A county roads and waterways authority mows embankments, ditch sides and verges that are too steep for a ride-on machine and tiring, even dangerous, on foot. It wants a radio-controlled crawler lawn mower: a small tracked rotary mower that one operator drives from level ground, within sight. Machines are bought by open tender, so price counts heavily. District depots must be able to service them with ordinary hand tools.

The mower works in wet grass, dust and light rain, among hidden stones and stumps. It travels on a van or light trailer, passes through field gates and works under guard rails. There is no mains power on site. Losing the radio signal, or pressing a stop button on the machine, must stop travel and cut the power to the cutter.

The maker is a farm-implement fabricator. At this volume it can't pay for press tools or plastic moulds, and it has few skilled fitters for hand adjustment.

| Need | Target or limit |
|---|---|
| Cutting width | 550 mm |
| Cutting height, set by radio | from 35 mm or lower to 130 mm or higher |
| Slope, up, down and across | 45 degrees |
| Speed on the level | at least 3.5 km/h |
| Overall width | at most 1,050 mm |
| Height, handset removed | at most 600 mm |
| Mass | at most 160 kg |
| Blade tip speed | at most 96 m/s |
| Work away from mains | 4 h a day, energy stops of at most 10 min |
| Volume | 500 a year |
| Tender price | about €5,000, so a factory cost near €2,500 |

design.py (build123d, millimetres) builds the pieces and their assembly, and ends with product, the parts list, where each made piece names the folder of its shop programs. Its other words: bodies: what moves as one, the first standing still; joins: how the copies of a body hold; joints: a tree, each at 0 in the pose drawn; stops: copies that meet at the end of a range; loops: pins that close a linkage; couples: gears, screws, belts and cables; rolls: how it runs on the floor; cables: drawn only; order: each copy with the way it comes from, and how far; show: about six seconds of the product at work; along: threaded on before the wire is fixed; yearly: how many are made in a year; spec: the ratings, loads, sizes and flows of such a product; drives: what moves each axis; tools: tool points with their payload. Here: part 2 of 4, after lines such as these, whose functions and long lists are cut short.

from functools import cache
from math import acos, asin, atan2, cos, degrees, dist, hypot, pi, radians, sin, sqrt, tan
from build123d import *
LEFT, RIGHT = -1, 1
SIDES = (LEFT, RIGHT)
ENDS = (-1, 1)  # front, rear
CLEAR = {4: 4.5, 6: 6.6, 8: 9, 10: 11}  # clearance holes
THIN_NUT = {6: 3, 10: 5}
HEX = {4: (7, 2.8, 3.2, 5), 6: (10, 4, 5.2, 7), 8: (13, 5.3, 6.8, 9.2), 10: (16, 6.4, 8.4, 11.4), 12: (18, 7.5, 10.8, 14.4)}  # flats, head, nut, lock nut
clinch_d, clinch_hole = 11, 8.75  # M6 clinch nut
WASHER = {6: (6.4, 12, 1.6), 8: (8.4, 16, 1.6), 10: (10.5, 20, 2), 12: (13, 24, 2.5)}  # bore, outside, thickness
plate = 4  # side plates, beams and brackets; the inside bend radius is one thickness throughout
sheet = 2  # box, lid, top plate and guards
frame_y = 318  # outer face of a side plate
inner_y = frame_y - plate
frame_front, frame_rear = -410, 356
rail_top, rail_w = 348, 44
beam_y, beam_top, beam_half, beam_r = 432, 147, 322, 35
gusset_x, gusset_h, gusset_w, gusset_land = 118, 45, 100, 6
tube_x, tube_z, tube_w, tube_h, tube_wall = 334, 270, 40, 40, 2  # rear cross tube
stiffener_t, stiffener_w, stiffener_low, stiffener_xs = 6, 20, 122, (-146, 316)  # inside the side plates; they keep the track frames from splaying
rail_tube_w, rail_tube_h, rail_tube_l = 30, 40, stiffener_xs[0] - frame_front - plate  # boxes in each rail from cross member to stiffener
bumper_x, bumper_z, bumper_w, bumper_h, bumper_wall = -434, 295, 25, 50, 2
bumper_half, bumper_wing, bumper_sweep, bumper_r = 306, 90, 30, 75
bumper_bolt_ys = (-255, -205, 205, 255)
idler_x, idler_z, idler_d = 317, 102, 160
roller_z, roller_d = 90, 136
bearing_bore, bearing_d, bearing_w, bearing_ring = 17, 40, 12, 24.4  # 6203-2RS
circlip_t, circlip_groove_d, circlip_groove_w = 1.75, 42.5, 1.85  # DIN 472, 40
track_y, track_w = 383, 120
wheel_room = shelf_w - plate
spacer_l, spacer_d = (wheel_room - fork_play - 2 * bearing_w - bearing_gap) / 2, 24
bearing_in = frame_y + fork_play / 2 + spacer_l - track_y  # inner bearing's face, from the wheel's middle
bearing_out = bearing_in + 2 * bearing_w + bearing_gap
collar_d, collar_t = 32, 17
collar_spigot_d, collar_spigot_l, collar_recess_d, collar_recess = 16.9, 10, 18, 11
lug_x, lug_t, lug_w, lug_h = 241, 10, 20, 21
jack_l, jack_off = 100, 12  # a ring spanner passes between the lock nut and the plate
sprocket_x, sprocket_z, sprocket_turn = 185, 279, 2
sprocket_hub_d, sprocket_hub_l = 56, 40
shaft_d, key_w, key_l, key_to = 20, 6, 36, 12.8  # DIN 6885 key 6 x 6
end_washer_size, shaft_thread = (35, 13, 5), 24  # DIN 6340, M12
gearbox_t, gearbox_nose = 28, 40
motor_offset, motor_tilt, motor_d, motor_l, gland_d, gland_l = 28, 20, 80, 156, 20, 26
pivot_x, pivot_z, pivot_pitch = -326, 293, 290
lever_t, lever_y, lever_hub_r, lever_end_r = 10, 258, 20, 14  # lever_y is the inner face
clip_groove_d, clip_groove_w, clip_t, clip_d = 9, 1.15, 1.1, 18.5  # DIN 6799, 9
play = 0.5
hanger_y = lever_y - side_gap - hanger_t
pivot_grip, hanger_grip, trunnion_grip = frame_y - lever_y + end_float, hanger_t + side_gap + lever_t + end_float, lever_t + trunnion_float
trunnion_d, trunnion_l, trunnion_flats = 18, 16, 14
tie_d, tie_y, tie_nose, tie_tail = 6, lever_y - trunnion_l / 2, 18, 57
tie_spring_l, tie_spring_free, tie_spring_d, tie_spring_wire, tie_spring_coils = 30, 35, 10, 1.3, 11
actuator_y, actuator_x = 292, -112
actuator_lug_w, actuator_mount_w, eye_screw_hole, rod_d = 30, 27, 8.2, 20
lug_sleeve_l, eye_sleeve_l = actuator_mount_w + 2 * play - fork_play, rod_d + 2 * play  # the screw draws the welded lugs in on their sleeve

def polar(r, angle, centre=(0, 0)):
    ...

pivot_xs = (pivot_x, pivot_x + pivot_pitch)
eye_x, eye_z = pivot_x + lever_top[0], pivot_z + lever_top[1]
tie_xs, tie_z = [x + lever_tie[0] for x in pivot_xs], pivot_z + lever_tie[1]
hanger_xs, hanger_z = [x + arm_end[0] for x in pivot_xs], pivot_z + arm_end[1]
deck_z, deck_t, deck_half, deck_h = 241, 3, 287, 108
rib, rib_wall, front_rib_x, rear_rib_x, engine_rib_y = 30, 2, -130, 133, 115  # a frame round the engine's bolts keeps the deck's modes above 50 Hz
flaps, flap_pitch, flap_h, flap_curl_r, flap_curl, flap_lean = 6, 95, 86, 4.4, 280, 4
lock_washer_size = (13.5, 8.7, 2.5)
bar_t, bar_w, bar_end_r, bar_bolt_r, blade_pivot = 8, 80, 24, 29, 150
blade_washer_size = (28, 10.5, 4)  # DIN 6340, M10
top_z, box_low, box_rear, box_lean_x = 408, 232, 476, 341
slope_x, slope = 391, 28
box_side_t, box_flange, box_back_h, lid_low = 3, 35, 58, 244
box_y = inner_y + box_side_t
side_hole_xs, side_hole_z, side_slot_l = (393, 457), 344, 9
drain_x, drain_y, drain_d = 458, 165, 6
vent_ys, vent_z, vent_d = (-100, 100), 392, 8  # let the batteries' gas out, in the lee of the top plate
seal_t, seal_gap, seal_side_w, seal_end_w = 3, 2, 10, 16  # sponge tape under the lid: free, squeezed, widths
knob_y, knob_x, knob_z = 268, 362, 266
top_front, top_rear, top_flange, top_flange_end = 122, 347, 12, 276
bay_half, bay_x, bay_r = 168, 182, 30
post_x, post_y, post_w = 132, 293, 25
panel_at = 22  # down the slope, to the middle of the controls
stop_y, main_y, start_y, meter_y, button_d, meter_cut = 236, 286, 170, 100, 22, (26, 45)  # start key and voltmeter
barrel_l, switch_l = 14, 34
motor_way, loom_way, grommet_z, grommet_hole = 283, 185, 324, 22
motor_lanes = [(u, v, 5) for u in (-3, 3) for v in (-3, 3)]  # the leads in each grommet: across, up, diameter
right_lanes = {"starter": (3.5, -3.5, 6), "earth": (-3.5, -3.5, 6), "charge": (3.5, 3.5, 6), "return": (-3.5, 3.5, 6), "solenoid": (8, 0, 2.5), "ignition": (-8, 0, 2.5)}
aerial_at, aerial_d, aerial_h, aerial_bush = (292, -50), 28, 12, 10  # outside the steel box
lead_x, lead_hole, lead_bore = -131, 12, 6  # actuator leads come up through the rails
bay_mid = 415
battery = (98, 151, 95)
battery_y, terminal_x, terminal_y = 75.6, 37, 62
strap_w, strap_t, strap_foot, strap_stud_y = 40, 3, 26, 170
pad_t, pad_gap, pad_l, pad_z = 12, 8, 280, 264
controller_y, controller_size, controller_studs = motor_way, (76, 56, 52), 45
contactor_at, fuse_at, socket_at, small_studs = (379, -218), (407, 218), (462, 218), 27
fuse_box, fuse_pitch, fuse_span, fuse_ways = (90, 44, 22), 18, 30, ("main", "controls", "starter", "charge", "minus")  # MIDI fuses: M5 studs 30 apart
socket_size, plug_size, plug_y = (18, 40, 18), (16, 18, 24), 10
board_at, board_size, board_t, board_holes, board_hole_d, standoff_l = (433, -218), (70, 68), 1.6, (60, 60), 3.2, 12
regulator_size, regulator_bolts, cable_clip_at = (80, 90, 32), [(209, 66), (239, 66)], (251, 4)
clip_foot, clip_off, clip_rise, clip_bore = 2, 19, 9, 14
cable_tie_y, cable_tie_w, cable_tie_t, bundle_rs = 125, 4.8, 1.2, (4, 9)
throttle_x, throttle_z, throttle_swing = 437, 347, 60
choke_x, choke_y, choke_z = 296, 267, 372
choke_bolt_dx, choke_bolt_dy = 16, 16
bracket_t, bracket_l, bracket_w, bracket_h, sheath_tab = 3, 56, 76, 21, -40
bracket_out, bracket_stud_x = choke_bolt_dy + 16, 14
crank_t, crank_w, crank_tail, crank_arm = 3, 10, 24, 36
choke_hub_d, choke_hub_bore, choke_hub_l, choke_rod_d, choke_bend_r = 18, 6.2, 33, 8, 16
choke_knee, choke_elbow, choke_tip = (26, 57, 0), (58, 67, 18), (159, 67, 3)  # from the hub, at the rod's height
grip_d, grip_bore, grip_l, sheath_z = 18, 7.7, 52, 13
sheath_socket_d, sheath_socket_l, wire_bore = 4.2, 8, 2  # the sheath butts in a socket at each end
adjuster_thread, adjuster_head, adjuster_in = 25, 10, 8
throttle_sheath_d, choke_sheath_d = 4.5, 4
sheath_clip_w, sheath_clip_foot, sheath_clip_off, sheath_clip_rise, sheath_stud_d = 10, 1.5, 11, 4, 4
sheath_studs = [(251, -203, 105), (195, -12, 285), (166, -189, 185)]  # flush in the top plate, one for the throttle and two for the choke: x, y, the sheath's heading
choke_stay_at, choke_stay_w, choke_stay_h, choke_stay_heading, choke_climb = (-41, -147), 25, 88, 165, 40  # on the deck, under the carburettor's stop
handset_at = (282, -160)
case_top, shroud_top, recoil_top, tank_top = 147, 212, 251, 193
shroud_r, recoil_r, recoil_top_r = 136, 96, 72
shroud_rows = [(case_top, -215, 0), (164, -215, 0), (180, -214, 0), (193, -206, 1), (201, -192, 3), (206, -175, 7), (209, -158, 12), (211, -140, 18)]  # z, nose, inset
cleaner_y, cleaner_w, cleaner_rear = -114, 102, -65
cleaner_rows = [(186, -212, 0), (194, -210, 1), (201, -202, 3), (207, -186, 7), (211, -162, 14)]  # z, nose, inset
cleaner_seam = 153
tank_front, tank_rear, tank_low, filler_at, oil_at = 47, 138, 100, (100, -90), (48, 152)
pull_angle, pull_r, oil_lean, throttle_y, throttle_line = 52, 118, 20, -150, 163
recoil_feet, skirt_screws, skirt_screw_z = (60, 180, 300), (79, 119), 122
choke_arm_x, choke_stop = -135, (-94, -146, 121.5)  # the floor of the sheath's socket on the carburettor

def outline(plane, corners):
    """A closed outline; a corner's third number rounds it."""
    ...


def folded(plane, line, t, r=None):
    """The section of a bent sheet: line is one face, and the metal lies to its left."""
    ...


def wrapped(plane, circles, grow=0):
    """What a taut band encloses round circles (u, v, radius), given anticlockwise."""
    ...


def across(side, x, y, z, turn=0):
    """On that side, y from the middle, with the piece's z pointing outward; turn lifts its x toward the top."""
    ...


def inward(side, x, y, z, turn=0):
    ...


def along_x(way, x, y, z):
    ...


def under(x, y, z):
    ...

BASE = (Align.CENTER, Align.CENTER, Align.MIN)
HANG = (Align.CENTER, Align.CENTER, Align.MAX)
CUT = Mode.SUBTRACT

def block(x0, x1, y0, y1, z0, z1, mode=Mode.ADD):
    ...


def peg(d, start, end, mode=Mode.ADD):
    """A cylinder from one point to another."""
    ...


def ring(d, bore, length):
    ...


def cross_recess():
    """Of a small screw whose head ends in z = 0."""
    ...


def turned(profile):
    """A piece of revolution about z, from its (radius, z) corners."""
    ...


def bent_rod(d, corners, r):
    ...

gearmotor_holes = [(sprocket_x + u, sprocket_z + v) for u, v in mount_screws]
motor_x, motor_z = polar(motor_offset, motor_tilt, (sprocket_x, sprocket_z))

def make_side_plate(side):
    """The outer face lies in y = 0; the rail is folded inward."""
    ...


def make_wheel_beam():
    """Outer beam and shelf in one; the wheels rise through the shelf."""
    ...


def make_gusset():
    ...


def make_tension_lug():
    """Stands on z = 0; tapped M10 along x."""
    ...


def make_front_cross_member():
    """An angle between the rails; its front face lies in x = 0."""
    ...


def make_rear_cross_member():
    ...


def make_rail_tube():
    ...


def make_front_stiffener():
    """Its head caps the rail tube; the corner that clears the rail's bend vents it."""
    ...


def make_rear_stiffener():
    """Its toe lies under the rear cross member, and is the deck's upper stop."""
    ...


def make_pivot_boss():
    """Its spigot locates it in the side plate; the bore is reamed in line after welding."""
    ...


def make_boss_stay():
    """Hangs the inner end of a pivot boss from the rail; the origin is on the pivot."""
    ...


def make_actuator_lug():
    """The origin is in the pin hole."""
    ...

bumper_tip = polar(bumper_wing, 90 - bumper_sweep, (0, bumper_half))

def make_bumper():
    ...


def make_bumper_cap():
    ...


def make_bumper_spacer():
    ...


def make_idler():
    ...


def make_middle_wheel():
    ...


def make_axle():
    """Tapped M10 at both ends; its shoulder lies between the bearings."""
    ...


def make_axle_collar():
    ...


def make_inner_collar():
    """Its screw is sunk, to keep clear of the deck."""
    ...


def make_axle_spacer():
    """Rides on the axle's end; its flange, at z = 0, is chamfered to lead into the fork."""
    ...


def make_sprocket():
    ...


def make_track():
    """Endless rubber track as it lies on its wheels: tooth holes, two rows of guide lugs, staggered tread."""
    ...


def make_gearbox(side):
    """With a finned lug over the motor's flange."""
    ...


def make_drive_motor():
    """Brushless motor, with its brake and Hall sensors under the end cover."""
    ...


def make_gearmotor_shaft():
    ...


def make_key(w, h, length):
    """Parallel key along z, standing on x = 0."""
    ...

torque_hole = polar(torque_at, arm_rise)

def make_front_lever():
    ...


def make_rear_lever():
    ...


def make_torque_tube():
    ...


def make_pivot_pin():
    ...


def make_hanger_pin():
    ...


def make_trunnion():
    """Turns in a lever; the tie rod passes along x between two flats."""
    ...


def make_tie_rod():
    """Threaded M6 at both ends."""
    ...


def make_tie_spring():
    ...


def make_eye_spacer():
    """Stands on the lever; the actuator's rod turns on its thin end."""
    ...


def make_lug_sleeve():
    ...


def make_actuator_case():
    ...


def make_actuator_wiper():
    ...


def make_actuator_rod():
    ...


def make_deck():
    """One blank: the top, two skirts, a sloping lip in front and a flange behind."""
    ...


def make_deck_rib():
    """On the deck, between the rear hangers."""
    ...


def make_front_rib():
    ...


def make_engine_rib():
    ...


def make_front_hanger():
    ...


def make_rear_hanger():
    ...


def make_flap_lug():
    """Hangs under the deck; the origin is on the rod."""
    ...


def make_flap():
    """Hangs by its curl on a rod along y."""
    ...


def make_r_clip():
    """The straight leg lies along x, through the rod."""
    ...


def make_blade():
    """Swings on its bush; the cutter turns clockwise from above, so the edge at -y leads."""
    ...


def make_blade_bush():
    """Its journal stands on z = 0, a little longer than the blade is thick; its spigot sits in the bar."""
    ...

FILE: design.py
def make_shroud():
    with BuildPart() as skin:
        for z, nose, inset in shroud_rows:
            add(wrapped(Plane.XY.offset(z), [(0, 0, shroud_r), (nose + 45 - inset, 58, 45), (nose + 45 - inset, -30, 45)], -inset))
        loft()
    with BuildPart() as crease:
        add(Pos(-1, 0, 1.5) * skin.part)
        block(-220, -recoil_r, -12, 48, 184, shroud_top + 2, Mode.INTERSECT)
    with BuildPart() as p:
        add(skin.part)
        add(crease.part)  # raised panel down the nose
        block(tank_front, 2 * shroud_r, -2 * shroud_r, 2 * shroud_r, case_top, tank_top, CUT)
        block(-220, cleaner_rear, -2 * shroud_r, cleaner_y + cleaner_w / 2, case_top, shroud_top, CUT)
        block(filler_at[0] - 30, 2 * shroud_r, -2 * shroud_r, -45, tank_top, shroud_top, CUT)
        peg(224, (0, 0, case_top), (0, 0, tank_top + 8))
        peg(2 * recoil_r + 6, (0, 0, tank_top), (0, 0, shroud_top + 2))
        block(-220, cleaner_rear, -2 * shroud_r, cleaner_y + cleaner_w / 2, case_top, shroud_top + 2, CUT)
        with BuildSketch(Plane.XY.offset(case_top + 10)):
            Circle(shroud_r - 1)
            Circle(shroud_r - 22, mode=CUT)
            Polygon((-75, 0), (tank_front - 8, 0), (tank_front - 8, shroud_r), (-75, shroud_r), align=None, mode=Mode.INTERSECT)
        extrude(amount=115 - case_top - 10)  # skirt on the starter's side
        revolve(outline(Plane((-16, 128, 0), x_dir=(1, 0, 0), z_dir=(0, -1, 0)), [(0, 115), (26, 115), (24, 162, 8), (12, 179, 6), (0, 179)]), Axis((-16, 128, 0), (0, 0, 1)))
        for a in skirt_screws:
            peg(13, (*polar(shroud_r - 8, a), skirt_screw_z), (*polar(shroud_r, a), skirt_screw_z))
        block(24, tank_front, -shroud_r, -118, case_top, 177, CUT)  # notch for the throttle's bracket
        peg(224, (0, 0, 115), (0, 0, case_top), CUT)
        for x in (-112, -124, -136):
            block(x - 3, x + 3, 66, 84, tank_top + 8, shroud_top, CUT)  # louvres
        peg(2 * recoil_r - 16, (0, 0, case_top), (0, 0, shroud_top + 2), CUT)
    return p.part


def make_recoil_cover():
    """A cone with six panels of air slots, on three feet."""
    low, high = shroud_top + 2, recoil_top
    with BuildPart() as slots:
        for row in range(5):
            z = low + 4 + row * 6
            with BuildSketch(Plane.XZ):
                Polygon((50, z), (recoil_r + 1, z), (recoil_r + 1, z + 4.4), (50, z + 4.4), align=None)
            revolve(axis=Axis.Z, revolution_arc=8.6)
    with BuildPart() as p:
        revolve(outline(Plane.XZ, [(recoil_r - 4, low), (recoil_r + 2, low), (recoil_r + 2, low + 2), (recoil_r - 2, low + 2), (recoil_top_r, high, 2), (0, high), (0, high - 3),
                                   (recoil_top_r - 2, high - 3)]), Axis.Z)
        with Locations(*[Rot(0, 0, 60 * panel + 10 + 10.4 * column) for panel in range(6) for column in range(4)]):
            add(slots.part, mode=CUT)
        peg(124, (0, 0, shroud_top + 23), (0, 0, high - 2))  # rope drum
        for a in recoil_feet:
            peg(16, (*polar(recoil_r, a), low), (*polar(recoil_r, a), low + 3))
            peg(13, (*polar(recoil_r, a), low + 3), (*polar(recoil_r, a), low + 12), CUT)
            peg(11, (*polar(recoil_r - 4, a + 60), low), (*polar(recoil_r - 4, a + 60), low + 9))  # boss between two feet
        peg(20, (*polar(recoil_top_r - 8, pull_angle), high - 14), (*polar(pull_r, pull_angle), high - 14))  # rope guide
    return p.part


def make_engine_screw():
    """The flanged head of an M6 screw."""
    with BuildPart() as p:
        Cylinder(6, 1.2, align=BASE)
        with BuildSketch():
            RegularPolygon(4, 6, major_radius=False)
        extrude(amount=6)
    return p.part


def make_pull_handle():
    """Its neck sits on the rope guide and points along +x."""
    with BuildPart() as p:
        extrude(outline(Plane.XY, [(0, -11), (10, -13, 6), (13, -32, 5), (28, -32, 6), (32, 0, 80), (28, 32, 6), (13, 32, 5), (10, 13, 6), (0, 11)]), 9, both=True)
        fillet([e for e in p.edges().filter_by(Plane.XY) if e.center().X > 0.1], 3)
    return p.part


def make_fuel_tank():
    with BuildPart() as p:
        extrude(outline(Plane.XY.offset(tank_low), [(tank_front, -132, 6), (tank_rear, -132, 42), (tank_rear, 128, 42), (tank_front, 128, 6)]), tank_top - tank_low)
        fillet(p.edges().filter_by(Plane.XY), 5)
        peg(224, (0, 0, tank_low), (0, 0, tank_top), CUT)
        with Locations(*[(72, s * 123, 160) for s in SIDES]):
            add(turned([(0, 0), (13, 0), (13, 24, 6), (5, 32, 4), (0, 32)]))  # bosses of its fixing screws
        peg(44, (*filler_at, tank_top - 5), (*filler_at, tank_top + 10))
    return p.part


def make_fuel_cap():
    with BuildPart() as p:
        Cylinder(28, 23, align=BASE)
        fillet(p.edges().filter_by(GeomType.CIRCLE), 2)
        with Locations((0, 0, 6)):
            with PolarLocations(32, 8):
                Cylinder(7, 20, align=BASE, mode=CUT)
    return p.part


def cleaner_section(z, nose, inset):
    with BuildSketch(Plane(((nose + cleaner_rear - inset) / 2, cleaner_y, z))) as s:
        RectangleRounded(cleaner_rear - inset - nose - 1, cleaner_w - 1.4 - 2 * inset, 24 - inset)
    return s.sketch


def make_air_cleaner():
    with BuildPart() as p:
        for row in cleaner_rows:
            add(cleaner_section(*row))
        loft()
        knee, nose, _ = cleaner_rows[0]
        extrude(cleaner_section(knee, nose, 0), cleaner_seam + 1 - knee)
        extrude(cleaner_section(cleaner_seam, nose + 1, 1), 1)  # seam between cover and base
        extrude(cleaner_section(case_top, nose - 2, 0), cleaner_seam - case_top)
        peg(14, (-143, cleaner_y, 200), (-143, cleaner_y, 214))
        with BuildSketch(Plane((-143, cleaner_y, 213))):
            Circle(17)
            with PolarLocations(20, 6):
                Circle(5, mode=CUT)
        extrude(amount=9)  # cover knob
        block(-195, -112, cleaner_y - 42, cleaner_y + 42, case_top - 12, case_top + 4)
        block(-190, -150, cleaner_y - 28, cleaner_y + 28, 62, case_top - 12)  # elbow to the carburettor
    return p.part


def make_carburettor():
    x, y, z = choke_stop
    with BuildPart() as p:
        block(-150, -95, -130, -60, 72, 102)
        peg(44, (-122, -105, 40), (-122, -105, 72))  # float bowl
        peg(8, (-110, -100, 102), (-110, -100, 122))
        peg(8, (choke_arm_x, -112, 102), (choke_arm_x, -112, 122))
        block(choke_arm_x - 4, choke_arm_x + 4, y - 4, -108, z - 1.5, z + 1.5)  # choke arm
        block(x - 4, x - 1, y - 5, -128, 90, z + 5)  # the stop of the cable's sheath
        peg(8, (x - 4, y, z), (x + sheath_socket_l, y, z))
        peg(sheath_socket_d, choke_stop, (x + sheath_socket_l, y, z), CUT)
        peg(wire_bore, choke_stop, (x - 4, y, z), CUT)
    return p.part


def make_governor_plate():
    """Plated control plate with the governor arm and its stop screws."""
    y = -136
    with BuildPart() as p:
        extrude(outline(Plane.XZ.offset(-y), [(-70, 92), (-70, 120, 6), (-50, 124), (-48, 129), (-16, 129, 3), (-12, 122), (8, 108), (14, 108), (14, 92)]), 2)
        block(-60, -30, y, y + 4, 120, 141)
        block(-46, -20, y - 10, y, 125, 128)
        peg(4, (7, y - 3, 100), (7, y - 3, 134))
        peg(7, (7, y - 3, 132), (7, y - 3, 136))
        peg(10, (-22, y, 124), (-22, y - 7, 124))
        peg(3, (10, y - 1, 106), (24, y - 1, 112))
        peg(3, (23, y - 1, 111), (38, y - 1, 140))
        block(12, 44, y - 2, y, 88, 95)
        peg(5, (39, y - 3, 90), (39, y - 3, 120))  # stop screw
    return p.part


def make_throttle_arm():
    """The arm with its return spring and the bracket of the cable's adjuster."""
    y, z = throttle_y, throttle_line
    with BuildPart() as p:
        block(24, 40, y - 8, -132, case_top - 6, case_top)
        block(26, 29, y - 8, y + 8, case_top, z + 6)
        block(-62, -56, y - 4, -132, case_top - 6, case_top)
        block(-62, -59, y - 4, y + 4, case_top, z - 2)
        block(-42, 26, y - 5, y + 5, z - 2, z)
        block(-4, 18, y - 7, y + 7, z - 5, z + 3)
        peg(3, (-60, y, z - 9), (14, y, z - 9))
        block(10, 14, y - 2, y + 2, z - 10, z - 4)
        with Locations(*[along_x(1, x, y, z - 9) for x in range(-48, 6, 3)]):
            Cylinder(5.5, 1.6)  # coils
    return p.part


def make_cable_adjuster():
    with BuildPart() as p:
        with BuildSketch():
            RegularPolygon(5, 6, major_radius=False)
        extrude(amount=11)
        add(Pos(0, 0, 5) * ring(14, 6, 1), mode=CUT)  # between its two nuts
        Cylinder(3, 44, align=BASE)
        with Locations((0, 0, 42)):
            Cylinder(3.6, 12, align=BASE)
    return p.part


def make_valve_cover():
    with BuildPart() as p:
        with BuildSketch(Plane.YZ.offset(-190)):
            with Locations((5, 83)):
                RectangleRounded(78, 82, 12)
        extrude(amount=-3)
        with BuildSketch(Plane.YZ.offset(-193)):
            with Locations((5, 83)):
                RectangleRounded(60, 66, 16)
        extrude(amount=-17, taper=10)
        for y, z in ((-27, 49), (37, 49), (-27, 117), (37, 117)):
            peg(9, (-193, y, z), (-198, y, z))
    return p.part


def make_muffler():
    with BuildPart() as p:
        block(-195, -85, 78, 150, 28, 108)
        fillet(p.edges(), 12)
        with Locations(*[(x, 150, 68) for x in range(-172, -100, 13)]):
            Box(5, 4, 46, mode=CUT)
        peg(26, (-150, 61, 80), (-150, 80, 80))
        peg(18, (-195, 125, 50), (-208, 125, 50))
        peg(14, (-190, 125, 50), (-208, 125, 50), CUT)
    return p.part


def make_oil_filler():
    x, y = oil_at
    with BuildPart() as p:
        add(bent_rod(20, [(*polar(100, 70), 61), (x, y, 61), (x, y, 160)], 20))
        peg(200, (0, 0, 0), (0, 0, case_top), CUT)
        with BuildSketch(Plane((x, y, 160), x_dir=(1, 0, 0), z_dir=(0, *polar(1, 90 - oil_lean))).offset(-3)):
            Circle(17)
            with PolarLocations(19, 10):
                Circle(3, mode=CUT)
        extrude(amount=19)
    return p.part


def make_oil_tag():
    """The card that hangs from the rope guide until the engine is first filled."""
    knot = polar(pull_r - 6, pull_angle)
    with BuildPart() as p:
        extrude(outline(Plane.XZ.offset(-180), [(116, 174), (40, 158), (50, 90), (116, 100)]), 0.6)
        add(bent_rod(1.6, [(*knot, recoil_top - 24), (*knot, recoil_top - 32), (78, 150, recoil_top - 36), (79, 179.7, 185), (79, 179.7, 158)], 4))
    return p.part


# Rear box, lid and top plate

tray_top, lid_top, lid_rear = top_z - sheet, top_z + seal_gap, box_rear + seal_gap
grommet_x, grommet_ys = frame_rear + sheet / 2, (-motor_way, -loom_way, loom_way, motor_way)
controller_stud_places = [(bay_mid + e * controller_studs, s * controller_y) for s in SIDES for e in ENDS]
small_stud_places = [(x, y + e * small_studs) for x, y in (contactor_at, fuse_at, socket_at) for e in ENDS]
standoff_places = [(board_at[0] + e * board_holes[0] / 2, board_at[1] + s * board_holes[1] / 2) for s in SIDES for e in ENDS]


def lid_line(proud):
    """The lid's section, so far outside the box's edges."""
    rear, top, knee = box_rear - sheet + proud, tray_top + proud, slope_x + (proud - sheet) * tan(radians(slope / 2))
    return [(rear, lid_low), (rear, top - (rear - knee) * tan(radians(slope))), (knee, top), (top_rear + 1, top)]


def on_panel(y):
    return Pos(lid_line(seal_gap + sheet)[2][0], y, lid_top) * Rot(0, slope, 0) * Pos(panel_at, 0, 0)


def make_box_tray():
    """Front wall, floor and a low back; the lid's knobs screw into its flange and its back."""
    back = box_rear - sheet
    with BuildPart() as p:
        extrude(folded(Plane.XZ, [(box_lean_x + box_flange, tray_top), (box_lean_x, tray_top), (frame_rear, rail_top), (frame_rear, box_low), (back, box_low),
                                  (back, box_low + box_back_h)], sheet), inner_y, both=True)
        for s in SIDES:
            peg(clinch_hole, (knob_x, s * knob_y, tray_top), (knob_x, s * knob_y, tray_top - sheet), CUT)
            peg(clinch_hole, (back, s * knob_y, knob_z), (back - sheet, s * knob_y, knob_z), CUT)
        for y in grommet_ys:
            peg(grommet_hole, (frame_rear, y, grommet_z), (frame_rear + sheet, y, grommet_z), CUT)
        lean = Vector(rail_top - tray_top, 0, box_lean_x - frame_rear).normalized() * 2 * sheet
        for y in vent_ys:
            at = Vector(frame_rear + (box_lean_x - frame_rear) * (vent_z - rail_top) / (tray_top - rail_top), y, vent_z)
            peg(vent_d, at + lean, at - lean, CUT)
        with BuildSketch(Plane.XY.offset(box_low)):
            with Locations(*controller_stud_places, *small_stud_places):
                Circle(2)
            with Locations(*standoff_places):
                Circle(2.1)
            with Locations(*[(bay_mid, s * strap_stud_y) for s in SIDES]):
                Circle(3)
            with Locations(*[(drain_x, s * drain_y) for s in SIDES]):
                Circle(drain_d / 2)
        extrude(amount=sheet, mode=CUT)
    return p.part


def make_box_side(side):
    """Only the left one is slotted, for the throttle's screws."""
    (back, _), shoulder, knee, _ = lid_line(0)
    front, rear = [(x, side_hole_z) for x in side_hole_xs]
    with BuildPart() as p:
        extrude(outline(Plane.XY, [(frame_rear, box_low), (back, box_low, 4), (*shoulder, 3), (*knee, 3), (box_lean_x, tray_top), (frame_rear, rail_top)]), box_side_t)
        if side == LEFT:
            with BuildSketch():
                with Locations(front):
                    SlotOverall(side_slot_l, CLEAR[6], rotation=90)
                with Locations(rear):
                    SlotOverall(side_slot_l, CLEAR[6])
            extrude(amount=box_side_t, mode=CUT)
    return p.part


def knob_holes():
    for s in SIDES:
        peg(7, (knob_x, s * knob_y, lid_top), (knob_x, s * knob_y, tray_top - sheet), CUT)
        peg(7, (lid_rear, s * knob_y, knob_z), (box_rear - 2 * sheet, s * knob_y, knob_z), CUT)


def make_lid_seal():
    """Stuck under the lid all round; the tray's flange and back and the box's sides press into it."""
    inside = box_y - seal_side_w
    with BuildPart() as p:
        extrude(folded(Plane.XZ, lid_line(seal_gap), seal_t, 0.5), box_y, both=True)
        block(knob_x + seal_end_w / 2, lid_rear, -inside, inside, knob_z + seal_end_w / 2, lid_top, CUT)
        block(knob_x, lid_rear, -inside, inside, lid_low, knob_z - seal_end_w / 2, CUT)
        knob_holes()
    return p.part


def make_lid():
    with BuildPart() as p:
        extrude(folded(Plane.XZ, lid_line(seal_gap + sheet), sheet), box_y, both=True)
        knob_holes()
        with Locations(*[on_panel(y) for y in (stop_y, main_y, start_y)]):
            Cylinder(button_d / 2 + 0.15, sheet, align=HANG, mode=CUT)
        with Locations(on_panel(meter_y)):
            Box(meter_cut[0] + 0.3, meter_cut[1] + 0.3, sheet, align=HANG, mode=CUT)
    return p.part


choke_bolts = [(choke_x + e * choke_bolt_dx, choke_y + choke_bolt_dy) for e in ENDS]


def make_top_plate():
    """Its top lies in z = 0; the bay in front clears the engine."""
    flat, start = frame_y - 2 * sheet - 1, top_front + 2 * sheet + 1
    with BuildPart() as p:
        extrude(outline(Plane.XY.offset(-sheet), [(start, -flat), (top_rear, -flat, 5), (top_rear, flat, 5), (start, flat)]), sheet)
        extrude(folded(Plane.YZ.offset(start), [(frame_y, -top_flange), (frame_y, 0), (-frame_y, 0), (-frame_y, -top_flange)], sheet), top_flange_end - start)
        extrude(folded(Plane.XZ, [(bay_x, 0), (top_front, 0), (top_front, -top_flange)], sheet), flat, both=True)
        extrude(outline(Plane.XY, [(0, -bay_half), (bay_x, -bay_half, bay_r), (bay_x, bay_half, bay_r), (0, bay_half)]), -top_flange, mode=CUT)
        with Locations(*choke_bolts, (choke_x, choke_y), *regulator_bolts, cable_clip_at):
            Hole(CLEAR[6] / 2, sheet)
        with Locations(aerial_at):
            Hole(aerial_bush / 2 + 0.25, sheet)
        with Locations(*[(x, y) for x, y, _ in sheath_studs]):
            Hole(sheath_stud_d / 2, sheet)
    return p.part


def make_post():
    with BuildPart() as p:
        Box(tray_top - rail_top, post_w, plate, align=(Align.MIN, Align.CENTER, Align.MIN))
    return p.part


def make_star_knob():
    with BuildPart() as p:
        revolve(outline(Plane.XZ, [(0, -12), (2.4, -12), (3, -11.4), (3, 0), (7, 0), (7, 6), (16, 9, 2), (16, 18, 4), (0, 20)]), Axis.Z)
        with PolarLocations(18, 7):
            Cylinder(4.5, 20, align=BASE, mode=CUT)
    return p.part


# Electrics

def make_battery():
    """Terminals at the +y end."""
    with BuildPart() as p:
        Box(*battery, align=BASE)
        fillet(p.edges().filter_by(Axis.Z), 3)
        with Locations(*[(e * terminal_x, terminal_y, battery[2]) for e in ENDS]):
            Box(7, 10, 8, align=BASE)
    return p.part


strap_h = battery[2] + pad_gap
strap_half = battery_y + battery[1] / 2 + 0.3


def make_battery_strap():
    w, edge = strap_half, strap_half + strap_foot + strap_t
    with BuildPart() as p:
        extrude(folded(Plane.YZ, [(-edge, 0), (-w, 0), (-w, strap_h), (w, strap_h), (w, 0), (edge, 0)], strap_t), strap_w / 2, both=True)
        with Locations(*[(0, s * strap_stud_y, strap_t) for s in SIDES]):
            Hole(CLEAR[6] / 2, strap_t)
    return p.part


def make_battery_pad():
    with BuildPart() as p:
        Box(strap_w, pad_l, pad_t, align=BASE)
    return p.part


def footed(size, span, along):
    """A case on a foot with two M4 holes, span to each side along x or y."""
    with BuildPart() as p:
        Box(*size, align=BASE)
        fillet(p.edges().filter_by(Axis.Z), 3)
        with BuildSketch():
            SlotCenterToCenter(2 * span, 12, rotation=along)
            with Locations(*[polar(e * span, along) for e in ENDS]):
                Circle(CLEAR[4] / 2, mode=CUT)
        extrude(amount=3)
    return p.part

def motor_terminal(u, v):
    return 16 + 3 * v, 3 * u


def make_controller():
    length, width, height = controller_size
    with BuildPart() as p:
        add(footed(controller_size, controller_studs, 0))
        with Locations(*[(0, s * width / 2, z) for s in SIDES for z in range(10, height - 4, 7)]):
            Box(length, 8, 3.5, mode=CUT)  # cooling ribs
        for u, v, _ in motor_lanes:  # three studs for the phases, and the socket of Hall sensors and brake
            with Locations((*motor_terminal(u, v), height)):
                Cylinder(4.5, 6, align=BASE) if min(u, v) < 0 else Box(8, 16, 6, align=BASE)
        block(-30, -12, -20, 20, height, height + 10)  # supply and signal terminals
    return p.part


def make_contactor():
    with BuildPart() as p:
        add(footed((36, 40, 48), small_studs, 90))
        for e in ENDS:
            peg(10, (e * 10, 0, 48), (e * 10, 0, 60))
    return p.part


def fuse_x(way):
    return (fuse_ways.index(way) - (len(fuse_ways) - 1) / 2) * fuse_pitch


def make_fuse_box():
    """One bar at +y feeds the four fuses, whose outputs lie at -y; the last way is the minus bar."""
    top, half = fuse_box[2], fuse_span / 2
    with BuildPart() as p:
        add(footed(fuse_box, small_studs, 90))
        with Locations(*[(fuse_x(way), s * half, top) for way in fuse_ways for s in SIDES], (fuse_x("minus"), 0, top)):
            Cylinder(6, 10, align=BASE)  # studs with their lugs
        with Locations(*[(fuse_x(way), 0, top) for way in fuse_ways]):
            Box(11, fuse_span, 6, align=BASE)
        block(fuse_x("main"), fuse_x("charge"), half - 5, half + 5, top, top + 2)
        with Locations((fuse_x("minus") - fuse_pitch / 2, 0, top)):
            Box(2, fuse_box[1], 14, align=BASE)  # barrier
    return p.part


def make_lid_socket():
    """A footed case with a keyed socket for the lid's plug."""
    with BuildPart() as p:
        add(footed(socket_size, small_studs, 90))
        with Locations((0, plug_y, socket_size[2])):
            add(make_lid_plug(), mode=CUT)
    return p.part


def make_lid_plug():
    with BuildPart() as p:
        Box(*plug_size, align=BASE)
        chamfer(p.faces().sort_by(Axis.Z)[-1].edges(), 3)
        Box(plug_size[0] - 4, plug_size[1] - 4, 10, align=HANG)
        block(-1, 1, -plug_size[1] / 2, 0, -10, 0)  # key
    return p.part


def make_aerial():
    r, b = aerial_d / 2, aerial_bush / 2
    return turned([(0, -aerial_bush), (b, -aerial_bush), (b, 0), (r, 0), (r - 1, aerial_h, 8), (0, aerial_h)])


def make_receiver():
    with BuildPart() as p:
        Box(26, 44, 14, align=BASE)
        fillet(p.edges().filter_by(Axis.Z), 2)
    return p.part


def make_regulator():
    """Hangs under the top plate, which helps to cool it, by two M6 tapped holes."""
    length, width, height = regulator_size
    with BuildPart() as p:
        Box(length, width, height, align=HANG)
        with Locations(*[(x, 0, -height) for x in range(-32, 33, 8)]):
            Box(4, width, height, mode=CUT)  # cooling ribs
        for x, _ in regulator_bolts:
            peg(6, (x - regulator_x, 0, 0), (x - regulator_x, 0, -14), CUT)
    return p.part


regulator_x, regulator_y = (regulator_bolts[0][0] + regulator_bolts[1][0]) / 2, regulator_bolts[0][1]


def make_cable_clip():
    """Its foot lies against z = 0; the cables pass along x."""
    ends = [(e * 7, -clip_off, -clip_rise) for e in ENDS]
    with BuildPart() as p:
        block(-7, 7, -clip_off, 8, -clip_foot, 0)
        peg(2 * clip_rise, *ends)
        peg(clip_bore, *ends, CUT)
        Hole(CLEAR[6] / 2, clip_foot)
    return p.part


def make_cable_tie(r):
    """Drawn round the rear cross member and a bundle of that radius on top of it."""
    corner, u, v = 2 * tube_wall, tube_w / 2 - 2 * tube_wall, tube_h / 2 - 2 * tube_wall
    held = [(-u, -v, corner), (u, -v, corner), (u, v, corner), (0, tube_h / 2 + r, r), (-u, v, corner)]
    with BuildPart() as p:
        extrude(wrapped(Plane.XZ, held, cable_tie_t), cable_tie_w / 2, both=True)
        block(-tube_w / 2 - 6, -tube_w / 2, -4, 4, -4, 4)  # head
        extrude(wrapped(Plane.XZ, held), cable_tie_w, both=True, mode=CUT)
    return p.part


def make_lead_tie():
    """Round the two charge leads, which run along x."""
    leads = [(s * right_lanes["charge"][0], 0, right_lanes["charge"][2] / 2 + 0.1) for s in SIDES]
    with BuildPart() as p:
        extrude(wrapped(Plane.YZ, leads, cable_tie_t), cable_tie_w / 2, both=True)
        block(-3, 3, -2.5, 2.5, 3, 8)  # head
        extrude(wrapped(Plane.YZ, leads), cable_tie_w, both=True, mode=CUT)
    return p.part


def make_relay_board():
    with BuildPart() as p:
        with BuildSketch():
            Rectangle(*board_size)
            with GridLocations(*board_holes, 2, 2):
                Circle(board_hole_d / 2, mode=CUT)
        extrude(amount=board_t)
    return p.part


def make_grommet(lanes):
    """Slit, so that it is laid round its leads once their lugs and plugs are through the wall; each lead has its own tight hole."""
    h, g = grommet_hole / 2, sheet / 2
    with BuildPart() as p:
        add(turned([(0, -g - 2), (h + 2, -g - 2), (h + 2, -g), (h, -g), (h, g), (h + 2, g), (h + 2, g + 2), (0, g + 2)]))
        for u, v, d in lanes:
            peg(d + 0.1, (-v, u, -g - 2), (-v, u, g + 2), CUT)
    return p.part


def make_rail_bush():
    """Snaps into the rail from above; its flange lies on z = 0."""
    h, b = lead_hole / 2, lead_bore / 2
    return turned([(b, -plate - 3), (h - 1, -plate - 3), (h + 0.5, -plate), (h, -plate), (h, 0), (h + 2, 0), (h + 2, 1.5), (b, 1.5)])


def panel_device(head):
    """A 22 mm control on the panel's face at z = 0: its head, threaded barrel and contacts."""
    r = button_d / 2
    return turned([*head, (15, 0), (r, 0), (r, -barrel_l), (r - 1, -barrel_l), (r - 1, -switch_l), (0, -switch_l)])


def make_ring_nut():
    with BuildPart() as p:
        with BuildSketch():
            RegularPolygon(12.5, 6, major_radius=False)
            Circle(button_d / 2, mode=CUT)
        extrude(amount=4)
    return p.part


def make_stop_button():
    return panel_device([(0, 19), (20, 17, 3), (20, 11), (11, 9), (11, 5), (15, 5)])


def make_selector():
    with BuildPart() as p:
        add(panel_device([(0, 11), (12, 11), (12, 8), (15, 7)]))
        with BuildSketch(Plane.XY.offset(11)):
            SlotOverall(22, 8)
        extrude(amount=11)
        fillet(p.faces().sort_by(Axis.Z)[-1].edges(), 1.5)
    return p.part


def make_start_key():
    with BuildPart() as p:
        add(panel_device([(0, 5), (13, 5), (15, 3)]))
        block(-7, 7, -1, 1, 5, 15)
    return p.part


def make_voltmeter():
    with BuildPart() as p:
        Box(meter_cut[0] + 4, meter_cut[1] + 4, 2, align=BASE)
        Box(*meter_cut, 20, align=HANG)
        for s in SIDES:
            block(-5, 5, s * meter_cut[1] / 2, s * (meter_cut[1] / 2 + 0.8), -sheet, -8)  # catches
        block(-8, 8, -17, 17, 1.5, 2, CUT)
    return p.part


# Hand controls

throttle_t, throttle_tap, throttle_ferrule = 24, 15, ((-30, -31, 11), (-44, -28, 11))


def make_throttle_case():
    """On the box's left side: x rearward, y up, z outward, with the origin on the lever's pivot."""
    front, rear = [(x - throttle_x, side_hole_z - throttle_z) for x in side_hole_xs]
    with BuildPart() as p:
        extrude(outline(Plane.XY, [(-38, -4, 8), (-32, -41, 10), (14, -43, 20), (38, -34, 8), (39, 4, 10), (14, 21, 14), (-22, 19, 14)]), throttle_t)
        fillet(p.faces().sort_by(Axis.Z)[-1].edges(), 4)
        extrude(wrapped(Plane.XY, [(*front, 8), (-25, -3, 14)]), 3)  # ear
        with BuildSketch(Plane.XY.offset(throttle_t)):
            Circle(9)
            with Locations((32, 0)):
                Circle(4)
            with Locations((0, -19), (2, -28)):
                SlotOverall(48, 2.5, rotation=4)
        extrude(amount=-1.5, mode=CUT)
        peg(7, *throttle_ferrule, CUT)
        extrude(wrapped(Plane.XY.offset(11), [(0, 0, 10), polar(30, 125 - throttle_swing - 10) + (8,), polar(30, 125) + (8,)]), 3.2, mode=CUT)
        peg(8, (0, 0, 11), (0, 0, 14.2))
        peg(CLEAR[6], (*front, 0), (*front, 3), CUT)
        peg(6, (*rear, 0), (*rear, throttle_tap), CUT)
    return p.part


def make_throttle_ferrule():
    with BuildPart() as p:
        peg(7, *throttle_ferrule)
    return p.part


def screw_head(d):
    with BuildPart() as p:
        add(turned([(0, 0), (d / 2, 0), (d / 2, 2, 1), (0, 2)]))
        add(Pos(0, 0, 2) * cross_recess(), mode=CUT)
    return p.part


def make_throttle_lever():
    with BuildPart() as p:
        extrude(wrapped(Plane.XY.offset(11.1), [(0, 0, 9), (*polar(42, 115), 5)]), 3)
        peg(8.1, (0, 0, 11), (0, 0, 15), CUT)
    return p.part


def make_throttle_grip():
    with BuildPart() as p:
        extrude(outline(Plane.XY.offset(5), [(-21, 29, 2), (-7, 34, 2), (-14, 52, 10), (-13, 62, 4), (-42, 66, 3), (-43, 58, 3), (-29, 51, 8)]), 15)
        add(make_throttle_lever(), mode=CUT)
    return p.part


def make_choke_bracket():
    """An angle under the top plate, with the origin on the pivot; its two clinch nuts are also the lever's stops."""
    out = bracket_out
    with BuildPart() as p:
        extrude(folded(Plane.YZ, [(out, -bracket_h), (out, 0), (out - bracket_w, 0)], bracket_t), bracket_l / 2, both=True)
        extrude(folded(Plane.XZ.offset(crank_arm), [(0, 0), (sheath_tab, 0), (sheath_tab, -bracket_h)], bracket_t), bracket_w - out - crank_arm, both=True)
        peg(CLEAR[6], (sheath_tab, -crank_arm, -sheath_z), (sheath_tab + bracket_t, -crank_arm, -sheath_z), CUT)  # for the cable's adjuster
        peg(6, (bracket_stud_x, out, -sheath_z), (bracket_stud_x, out - bracket_t, -sheath_z), CUT)
        Hole(CLEAR[6] / 2, bracket_t)
        with Locations(*[(e * choke_bolt_dx, choke_bolt_dy) for e in ENDS]):
            Hole(clinch_hole / 2, bracket_t)
    return p.part


def make_choke_adjuster():
    """A hollow M6 screw, with its tip in z = 0; the sheath butts in its head."""
    end = adjuster_thread + adjuster_head
    with BuildPart() as p:
        with BuildSketch(Plane.XY.offset(adjuster_thread)):
            RegularPolygon(4, 6, major_radius=False)
        extrude(amount=adjuster_head)
        Cylinder(3, adjuster_thread, align=BASE)
        Cylinder(wire_bore / 2, end, align=BASE, mode=CUT)
        peg(sheath_socket_d, (0, 0, end - sheath_socket_l), (0, 0, end), CUT)
    return p.part


def make_choke_stay():
    """Stands on the deck, and carries the clip at the end of the choke sheath's loop; the origin is in the stud's hole."""
    with BuildPart() as p:
        with BuildSketch():
            Circle(choke_stay_w / 2)
            Rectangle(choke_stay_w, choke_stay_h, align=(Align.CENTER, Align.MAX))
            Circle(sheath_stud_d / 2, mode=CUT)
        extrude(amount=plate)
    return p.part


def make_sheath_clip(d):
    """Its foot lies against z = 0; the sheath passes along x."""
    half = sheath_clip_w / 2
    ends = [(e * half, -sheath_clip_off, -sheath_clip_rise) for e in ENDS]
    with BuildPart() as p:
        block(-half, half, -sheath_clip_off, half, -sheath_clip_foot, 0)
        peg(2 * sheath_clip_rise, *ends)
        peg(d, *ends, CUT)
        Hole(CLEAR[sheath_stud_d] / 2, sheath_clip_foot)
    return p.part


def make_choke_crank():
    """The tail at +y swings between the stops; the wire hooks into the arm at -y."""
    with BuildPart() as p:
        with BuildSketch():
            Circle(choke_hub_d / 2 + 3)
            with Locations((0, (crank_tail - crank_arm - 5) / 2)):
                RectangleRounded(crank_w, crank_tail + crank_arm + 5, 2)
            Circle(3.15, mode=CUT)
            with Locations((0, -crank_arm)):
                Circle(1.5, mode=CUT)
        extrude(amount=crank_t)
    return p.part


def make_choke_hub():
    return ring(choke_hub_d, choke_hub_bore, choke_hub_l)


choke_path = [tuple(Vector(choke_knee).normalized() * (choke_hub_d / 2)), choke_knee, choke_elbow, choke_tip]


def make_choke_rod():
    return bent_rod(choke_rod_d, choke_path, choke_bend_r)


def make_grip():
    """Pushed over the rod's end, which lies in z = 0."""
    b, r = grip_bore / 2, grip_d / 2
    return turned([(0, 0), (b, 0), (b, 8 - grip_l), (r - 3, 8 - grip_l), (r - 1, 14 - grip_l), (r, 8, 3), (0, 8)])


# Handset; it stands on z = 0 and faces -x

handset_rows = [(0, -24, 24, 76), (12, -22, 20, 85), (40, -21, 18, 87), (72, -22, 20, 87), (104, -22, 22, 87), (130, -18, 21, 83), (144, -12, 18, 62)]  # z, front, back, half width
gimbal_y, gimbal_z, gimbal_x, handset_seam = 47, 93, -30, 3
console_x, dial_z, display_x, display_z = -31, 131, -27, 31


def handset_shell(inset):
    with BuildPart() as p:
        for z, front, back, half in handset_rows:
            with BuildSketch(Plane(((front + back) / 2, 0, z))):
                RectangleRounded(back - front - 2 * inset, 2 * (half - inset), 11 - inset)
        loft()
    return p.part


def make_handset():
    with BuildPart() as seam:
        block(handset_seam, handset_seam + 0.8, -100, 100, 1, 140)
        add(handset_shell(0.8), mode=CUT)
    with BuildPart() as p:
        add(handset_shell(0))
        add(seam.part, mode=CUT)
        with BuildSketch(Plane((2, 0, 136))):
            RectangleRounded(34, 76, 10)
        extrude(amount=30, taper=11)  # aerial housing
        block(10, 25, -30, 30, 115, 128)  # foot of the carry handle
        block(10, 20, -30, 30, 150, 162)
        block(console_x, -15, -14, 14, 58, 142)  # console
        block(display_x, -15, -46, 46, 8, 54)  # display surround
        for s in SIDES:
            peg(66, (-15, s * gimbal_y, gimbal_z), (gimbal_x, s * gimbal_y, gimbal_z))
            peg(50, (gimbal_x + 6, s * gimbal_y, gimbal_z), (gimbal_x, s * gimbal_y, gimbal_z), CUT)
            for z in (18, 32, 46, 60):
                peg(4, (-13, s * 86, z), (9, s * 86, z))  # grip ribs
            for z in (19, 31, 43):
                block(display_x - 2, display_x, s * 34, s * 43, z - 4, z + 4)  # keys
            peg(9, (2, s * 72, 128), (2, s * 72, 141))
            peg(2.5, (2, s * 72, 140), (6, s * 74, 153))  # shoulder switches
            peg(2.5, (-15, s * 66, 128), (-36, s * 66, 130))
        peg(9, (6, -90, 53), (6, -80, 53), CUT)  # charging socket
        peg(6, (console_x, 0, dial_z), (console_x + 6, 0, dial_z), CUT)
        add(make_carry_handle(), mode=CUT)
    return p.part


def make_gimbal():
    return turned([(0, 0), (25, 0), (25, 2), (12, 2), (8, 5), (2, 5), (2, 1), (0, 1)])


def make_stick():
    return turned([(0, -4), (2, -4), (2, 8), (4, 8), (4, 16), (3.4, 17), (4.4, 18), (4.4, 27), (0, 27)])


def make_handset_knob():
    return turned([(0, -6), (3, -6), (3, 0), (5, 0), (4.5, 13, 1), (0, 13)])


def make_display():
    with BuildPart() as p:
        Box(32, 58, 1, align=BASE)
    return p.part


def make_carry_handle():
    with BuildPart() as p:
        add(bent_rod(3, [(16, -25, 122), (28, -25, 122), (42, -25, 158), (12, -25, 158)], 4))
        mirror(about=Plane.XZ)
        peg(2.5, (32, -25, 158), (32, 25, 158))
    return p.part


# Standard parts

def hexagon(d, height):
    flats = HEX[d][0]
    corner, edge = flats / sqrt(3), flats * 0.06
    with BuildPart() as p:
        with BuildSketch():
            RegularPolygon(corner, 6)
        extrude(amount=height)
        revolve(outline(Plane.XZ, [(0, 0), (flats / 2, 0), (corner + 0.1, edge), (corner + 0.1, height - edge), (flats / 2, height), (0, height)]), Axis.Z, mode=Mode.INTERSECT)
    return p.part


def shank(d, length):
    return turned([(0, 0), (d / 2, 0), (d / 2, 0.6 - length), (d / 2 - 0.6, -length), (0, -length)])


@cache
def make_bolt(d, length):
    with BuildPart() as p:
        add(hexagon(d, HEX[d][1]))
        add(shank(d, length))
    return p.part


@cache
def make_cap_screw(d, length):
    head, key = {6: (10, 5), 8: (13, 6), 10: (16, 8)}[d]
    with BuildPart() as p:
        add(turned([(0, 0), (head / 2, 0), (head / 2, 0.9 * d), (head / 2 - 0.1 * d, d), (0, d)]))
        add(shank(d, length))
        with BuildSketch(Plane.XY.offset(d)):
            RegularPolygon(key / 2, 6, major_radius=False)
        extrude(amount=-0.55 * d, mode=CUT)
    return p.part


def make_pan_screw():
    with BuildPart() as p:
        add(turned([(0, 0), (2.8, 0), (2.8, 1.1), (1.6, 2.4), (0, 2.4)]))
        add(shank(3, 6))
    return p.part


@cache
def make_nut(d, lock=False):
    flats, _, height, total = HEX[d]
    with BuildPart() as p:
        add(hexagon(d, height))
        if lock:
            with Locations((0, 0, height)):
                Cone(0.47 * flats, 0.4 * flats, total - height, align=BASE)
        Cylinder(d / 2, total, align=BASE, mode=CUT)
    return p.part


@cache
def make_thin_nut(d):
    with BuildPart() as p:
        add(hexagon(d, THIN_NUT[d]))
        Cylinder(d / 2, THIN_NUT[d], align=BASE, mode=CUT)
    return p.part


@cache
def make_washer(d):
    return ring(WASHER[d][1], WASHER[d][0], WASHER[d][2])


def make_e_clip():
    """Open toward +x."""
    with BuildPart() as p:
        with BuildSketch():
            Circle(clip_d / 2)
            Circle(clip_groove_d / 2, mode=CUT)
            Polygon((0, -3.8), (clip_d / 2, -3.8), (clip_d / 2, 3.8), (0, 3.8), align=None, mode=CUT)
        extrude(amount=clip_t)
    return p.part


def make_circlip():
    with BuildPart() as p:
        with BuildSketch():
            Circle(circlip_groove_d / 2)
            with Locations((1, 0)):
                Circle(circlip_groove_d / 2 - 3, mode=CUT)
            Rectangle(circlip_groove_d, 9, align=(Align.MIN, Align.CENTER), mode=CUT)
        extrude(amount=circlip_t)
    return p.part


def make_clinch_nut():
    return turned([(3, -0.9), (4.35, -0.9), (4.35, 0), (5.5, 0), (5.5, 4), (3, 4)])


def make_stud(d, length):
    return turned([(0, 0), (d / 2, 0), (d / 2, length - 0.5), (d / 2 - 0.5, length), (0, length)])


def make_coach_bolt():
    """Its square neck is held by the slot, so the nut is drawn from above."""
    with BuildPart() as p:
        add(turned([(0, 0), (10, 0), (10, 1), (5, 4.2, 8), (0, 4.4)]))
        Box(8, 8, 2.8, align=HANG)
        add(shank(8, 25))
    return p.part


def make_crank_bolt():
    with BuildPart() as p:
        with BuildSketch():
            RegularPolygon(7.15, 6, major_radius=False)
        extrude(amount=6)
        add(shank(9.52, 38))
    return p.part


# Places

deck = Pos(0, 0, deck_z)
axles = [(s, x, z) for s in SIDES for x, z in ((-idler_x, idler_z), (0, roller_z), (idler_x, idler_z))]
wheel_places = [across(s, x, track_y, z) for s, x, z in axles]
bearing_places = [w * Pos(0, 0, z) for w in wheel_places for z in (bearing_in, bearing_out - bearing_w)]
outer_collars, inner_collars = [across(s, x, beam_y, z) for s, x, z in axles], [inward(s, x, inner_y, z) for s, x, z in axles]
jacks = [(s, e, face) for s in SIDES for e in ENDS for face in (1, -1)]  # face: outside, inside
jack_y = {1: beam_y + jack_off, -1: inner_y - jack_off}
sprocket_places = [across(s, sprocket_x, track_y, sprocket_z, -sprocket_turn) for s in SIDES]
actuator_places = [Pos(actuator_x, s * actuator_y, eye_z) * Rot(0 if s == LEFT else 180, 0, 0) for s in SIDES]
blade_places = [deck * Rot(0, 0, a) * Pos(blade_pivot, 0, 0) for a in (0, 180)]
knob_places = [*[Pos(knob_x, s * knob_y, lid_top) for s in SIDES], *[along_x(1, lid_rear, s * knob_y, knob_z) for s in SIDES]]
throttle_place = across(LEFT, throttle_x, box_y, throttle_z)
handset_place = Pos(*handset_at, top_z)
crank_top = tray_top - bracket_t - 0.2
choke_foot = crank_top - crank_t - choke_hub_l
flap_ys = [(k - (flaps - 1) / 2) * flap_pitch for k in range(flaps)]
engine_screw_places = [*[deck * Pos(*polar(recoil_r, a), shroud_top + 5) for a in recoil_feet], *[deck * Rot(0, 0, a) * along_x(1, shroud_r, 0, skirt_screw_z) for a in skirt_screws]]
tab_x, wire_y, wire_z = choke_x + sheath_tab, choke_y - crank_arm, tray_top - sheath_z
lead_tie_at = (163, 106, 409.6)
stay_inboard = (*polar(1, choke_stay_heading - 90), 0)
choke_stay_place = deck * Plane((*choke_stay_at, choke_stay_h), x_dir=(*polar(1, choke_stay_heading), 0), z_dir=stay_inboard).location
clip_places = [*[Pos(x, y, tray_top) * Rot(0, 0, heading) for x, y, heading in sheath_studs], choke_stay_place * Rot(0, 0, 180 + choke_climb)]


def upright(side, x, y, z, t):
    """For a flat piece t thick, drawn with x rearward and y up; y is its inner face."""
    return across(LEFT, x, y if side == LEFT else -y - t, z)


def stiffener_place(side, x):
    return Plane((x + (1 + side) * stiffener_t / 2, side * inner_y, 0), x_dir=(0, -side, 0), z_dir=(-side, 0, 0)).location


if __name__ == "__main__":
    beam, gusset, lug, boss, actuator_lug, post = make_wheel_beam(), make_gusset(), make_tension_lug(), make_pivot_boss(), make_actuator_lug(), make_post()
    idler, middle_wheel, axle, axle_collar, inner_collar, axle_spacer = make_idler(), make_middle_wheel(), make_axle(), make_axle_collar(), make_inner_collar(), make_axle_spacer()
    inner_ring, outer_ring, circlip = ring(bearing_ring, bearing_bore, bearing_w), ring(bearing_d, bearing_ring + 0.1, bearing_w), make_circlip()
    track, sprocket, motor, shaft, key = make_track(), make_sprocket(), make_drive_motor(), make_gearmotor_shaft(), make_key(key_w, key_w, key_l)
    front_lever, rear_lever, pivot_pin, hanger_pin, trunnion, e_clip = make_front_lever(), make_rear_lever(), make_pivot_pin(), make_hanger_pin(), make_trunnion(), make_e_clip()
    tie_rod, tie_spring, eye_spacer, case, wiper, rod = make_tie_rod(), make_tie_spring(), make_eye_spacer(), make_actuator_case(), make_actuator_wiper(), make_actuator_rod()
    engine_rib, flap_lug, flap, r_clip, blade, bush = make_engine_rib(), make_flap_lug(), make_flap(), make_r_clip(), make_blade(), make_blade_bush()
    bumper_cap, bumper_spacer, knob, clinch_nut, cell, driver = make_bumper_cap(), make_bumper_spacer(), make_star_knob(), make_clinch_nut(), make_battery(), make_controller()
    grommet, rail_bush, gimbal, stick = make_grommet(motor_lanes), make_rail_bush(), make_gimbal(), make_stick()
    small_stud, strap_stud, standoff, pan_screw = make_stud(4, 12), make_stud(6, 16), ring(4.2, 3, standoff_l), make_pan_screw()
    stay, front_hanger, rear_hanger = make_boss_stay(), make_front_hanger(), make_rear_hanger()
    rail_tube, front_stiffener, rear_stiffener = make_rail_tube(), make_front_stiffener(), make_rear_stiffener()
    end_washer, blade_washer, engine_screw = ring(*end_washer_size), ring(*blade_washer_size), make_engine_screw()
    lock_washer, coach_bolt, cable_clip, choke_clip = ring(*lock_washer_size), make_coach_bolt(), make_cable_clip(), make_sheath_clip(choke_sheath_d)
    pad, ring_nut, lug_sleeve, flat = make_battery_pad(), make_ring_nut(), make_lug_sleeve(), trunnion_flats / 2
    assembly = Compound(children=[
        Pos(0, -frame_y, 0) * make_side_plate(LEFT),  # Left side plate-1
        Pos(0, frame_y, 0) * make_side_plate(RIGHT),  # Right side plate-1
        Pos(frame_front, 0, 0) * make_front_cross_member(),  # Front cross member-1
        across(LEFT, tube_x, 0, tube_z) * make_rear_cross_member(),  # Rear cross member-1
        *[along_x(1, stiffener_xs[0] - rail_tube_l / 2, s * (inner_y - rail_tube_w / 2), rail_top - plate - rail_tube_h / 2) * rail_tube for s in SIDES],  # Rail tube
        *[stiffener_place(s, stiffener_xs[0]) * front_stiffener for s in SIDES],  # Front stiffener
        *[stiffener_place(s, stiffener_xs[1]) * rear_stiffener for s in SIDES],  # Rear stiffener
        *[Rot(0, 0, a) * Pos(0, -beam_y, 0) * beam for a in (0, 180)],  # Wheel beam
        *[Plane((e * gusset_x - s * plate / 2, s * frame_y, beam_top), x_dir=(0, s, 0), z_dir=(s, 0, 0)).location * gusset for s in SIDES for e in ENDS],  # Gusset
        *[(across(s, e * lug_x, beam_y, idler_z) if face > 0 else inward(s, e * lug_x, inner_y, idler_z)) * lug for s, e, face in jacks],  # Tension lug
        *[inward(s, x, inner_y, pivot_z) * boss for s in SIDES for x in pivot_xs],  # Pivot boss
        *[upright(s, x, frame_y - rail_w, pivot_z, plate) * stay for s in SIDES for x in pivot_xs],  # Boss stay
        *[upright(s, actuator_x, actuator_y - plate / 2 + e * (actuator_mount_w / 2 + play + plate / 2), eye_z, plate) * actuator_lug for s in SIDES for e in ENDS],  # Actuator lug
        make_box_tray(),  # Box tray-1
        upright(LEFT, 0, inner_y, 0, box_side_t) * make_box_side(LEFT),  # Left box side-1
        upright(RIGHT, 0, inner_y, 0, box_side_t) * make_box_side(RIGHT),  # Right box side-1
        *[along_x(-1, post_x, s * post_y, rail_top) * post for s in SIDES],  # Post
        Pos(0, 0, top_z) * make_top_plate(),  # Top plate-1
        Pos(bumper_x, 0, bumper_z) * make_bumper(),  # Bumper-1
        *[Plane((bumper_x + bumper_tip[0], s * bumper_tip[1], bumper_z), x_dir=(0, 0, 1), z_dir=(*polar(1, s * (90 - bumper_sweep)), 0)).location * bumper_cap for s in SIDES],  # Bumper cap
        *[along_x(-1, frame_front, y, bumper_z) * bumper_spacer for y in bumper_bolt_ys],  # Bumper spacer
        *[along_x(-1, bumper_x - bumper_w / 2, y, bumper_z) * make_bolt(8, 55) for y in bumper_bolt_ys],  # Bumper bolt
        *[along_x(1, frame_front + plate, y, bumper_z) * make_nut(8, True) for y in bumper_bolt_ys],  # Bumper nut
        *[place * idler for place, (_, x, _) in zip(wheel_places, axles) if x],  # Idler
        *[place * middle_wheel for place, (_, x, _) in zip(wheel_places, axles) if not x],  # Middle wheel
        *[place * inner_ring for place in bearing_places],  # Bearing inner ring
        *[place * outer_ring for place in bearing_places],  # Bearing outer ring
        *[place * Pos(0, 0, bearing_out) * circlip for place in wheel_places],  # Circlip
        *[place * end * axle_spacer for place in wheel_places for end in (Pos(0, 0, bearing_in - spacer_l), under(0, 0, bearing_out + spacer_l))],  # Axle spacer
        *[across(s, x, frame_y + wheel_room / 2, z) * axle for s, x, z in axles],  # Axle
        *[place * axle_collar for place in outer_collars],  # Axle collar
        *[place * Pos(0, 0, collar_t) * make_washer(10) for place in outer_collars],  # Axle washer
        *[place * Pos(0, 0, collar_t + WASHER[10][2]) * make_bolt(10, 50) for place in outer_collars],  # Axle bolt
        *[place * inner_collar for place in inner_collars],  # Inner collar
        *[place * Pos(0, 0, collar_t - collar_recess) * make_cap_screw(10, 35) for place in inner_collars],  # Axle screw
        *[along_x(-e, e * (idler_x - collar_d / 2 - jack_l), s * jack_y[face], idler_z) * make_cap_screw(10, jack_l) for s, e, face in jacks],  # Jack screw
        *[along_x(-e, e * (lug_x - lug_t / 2), s * jack_y[face], idler_z) * make_nut(10) for s, e, face in jacks],  # Jack nut
        *[Pos(0, s * track_y, 0) * track for s in SIDES],  # Track
        across(LEFT, sprocket_x, frame_y, sprocket_z) * make_gearbox(LEFT),  # Left gearbox-1
        across(RIGHT, sprocket_x, frame_y, sprocket_z) * make_gearbox(RIGHT),  # Right gearbox-1
        *[across(s, motor_x, frame_y, motor_z, motor_tilt) * motor for s in SIDES],  # Drive motor
        *[place * Pos(0, 0, frame_y - track_y) * shaft for place in sprocket_places],  # Gearmotor shaft
        *[across(s, x, frame_y + gearbox_t, z) * make_cap_screw(6, 40) for s in SIDES for x, z in gearmotor_holes],  # Gearmotor screw
        *[inward(s, x, inner_y, z) * make_nut(6, True) for s in SIDES for x, z in gearmotor_holes],  # Gearmotor nut
        *[place * Pos(key_to - key_w - 0.3, 0, 0) * key for place in sprocket_places],  # Sprocket key
        *[place * sprocket for place in sprocket_places],  # Sprocket
        *[place * Pos(0, 0, sprocket_hub_l / 2) * end_washer for place in sprocket_places],  # End washer
        *[place * Pos(0, 0, sprocket_hub_l / 2 + end_washer_size[2]) * make_washer(12) for place in sprocket_places],  # Sprocket washer
        *[place * Pos(0, 0, sprocket_hub_l / 2 + end_washer_size[2] + WASHER[12][2]) * make_nut(12, True) for place in sprocket_places],  # Sprocket nut
        *[upright(s, pivot_xs[0], lever_y, pivot_z, lever_t) * front_lever for s in SIDES],  # Front lever
        *[upright(s, pivot_xs[1], lever_y, pivot_z, lever_t) * rear_lever for s in SIDES],  # Rear lever
        inward(LEFT, pivot_x + torque_hole[0], lever_y + lever_t, pivot_z + torque_hole[1]) * make_torque_tube(),  # Torque tube-1
        *[across(s, x, frame_y, pivot_z) * pivot_pin for s in SIDES for x in pivot_xs],  # Pivot pin

        *[inward(s, x, frame_y - pivot_grip, pivot_z, -90) * e_clip for s in SIDES for x in pivot_xs],  # Pivot clip
        *[inward(s, x, hanger_y, hanger_z) * hanger_pin for s in SIDES for x in hanger_xs],  # Hanger pin
        *[across(s, x, hanger_y + hanger_grip, hanger_z, -90) * e_clip for s in SIDES for x in hanger_xs],  # Hanger clip
        *[inward(s, x, lever_y, tie_z) * trunnion for s in SIDES for x in tie_xs],  # Trunnion
        *[across(s, x, lever_y + trunnion_grip, tie_z, -90) * e_clip for s in SIDES for x in tie_xs],  # Trunnion clip
        *[along_x(1, tie_xs[0] - tie_nose, s * tie_y, tie_z) * tie_rod for s in SIDES],  # Tie rod
        *[along_x(-1, tie_xs[1] - flat, s * tie_y, tie_z) * tie_spring for s in SIDES],  # Tie spring
        *[along_x(way, x, s * tie_y, tie_z) * make_nut(6) for s in SIDES for way, x in
          ((-1, tie_xs[0] - flat), (1, tie_xs[0] + flat), (1, tie_xs[1] + flat), (1, tie_xs[1] + flat + HEX[6][2]))],  # Tie nut
        *[along_x(-1, tie_xs[1] - flat - tie_spring_l, s * tie_y, tie_z) * make_nut(6, True) for s in SIDES],  # Spring nut
        *[place * case for place in actuator_places],  # Actuator case
        *[place * wiper for place in actuator_places],  # Actuator wiper
        *[Pos(actuator_x, s * actuator_y, eye_z) * rod for s in SIDES],  # Actuator rod
        *[inward(s, actuator_x, actuator_y - actuator_mount_w / 2 - play - plate, eye_z) * make_cap_screw(8, 50) for s in SIDES],  # Lug screw
        *[across(s, actuator_x, actuator_y + actuator_mount_w / 2 + play + plate, eye_z) * make_nut(8, True) for s in SIDES],  # Lug nut
        *[across(s, actuator_x, actuator_y - lug_sleeve_l / 2, eye_z) * lug_sleeve for s in SIDES],  # Lug sleeve
        *[across(s, eye_x, actuator_y + eye_sleeve_l / 2, eye_z) * make_washer(8) for s in SIDES],  # Eye washer
        *[across(s, eye_x, actuator_y + eye_sleeve_l / 2 + WASHER[8][2], eye_z) * make_cap_screw(8, 60) for s in SIDES],  # Eye screw
        *[across(s, eye_x, lever_y + lever_t, eye_z) * eye_spacer for s in SIDES],  # Eye spacer
        *[inward(s, eye_x, lever_y, eye_z) * make_nut(8, True) for s in SIDES],  # Eye nut
        *[Pos(lead_x, s * actuator_y, rail_top) * rail_bush for s in SIDES],  # Rail bush
        deck * make_deck(),  # Deck-1
        deck * across(LEFT, rear_rib_x, 0, rib / 2) * make_deck_rib(),  # Deck rib-1
        deck * across(LEFT, front_rib_x, 0, -deck_t - rib / 2) * make_front_rib(),  # Front rib-1
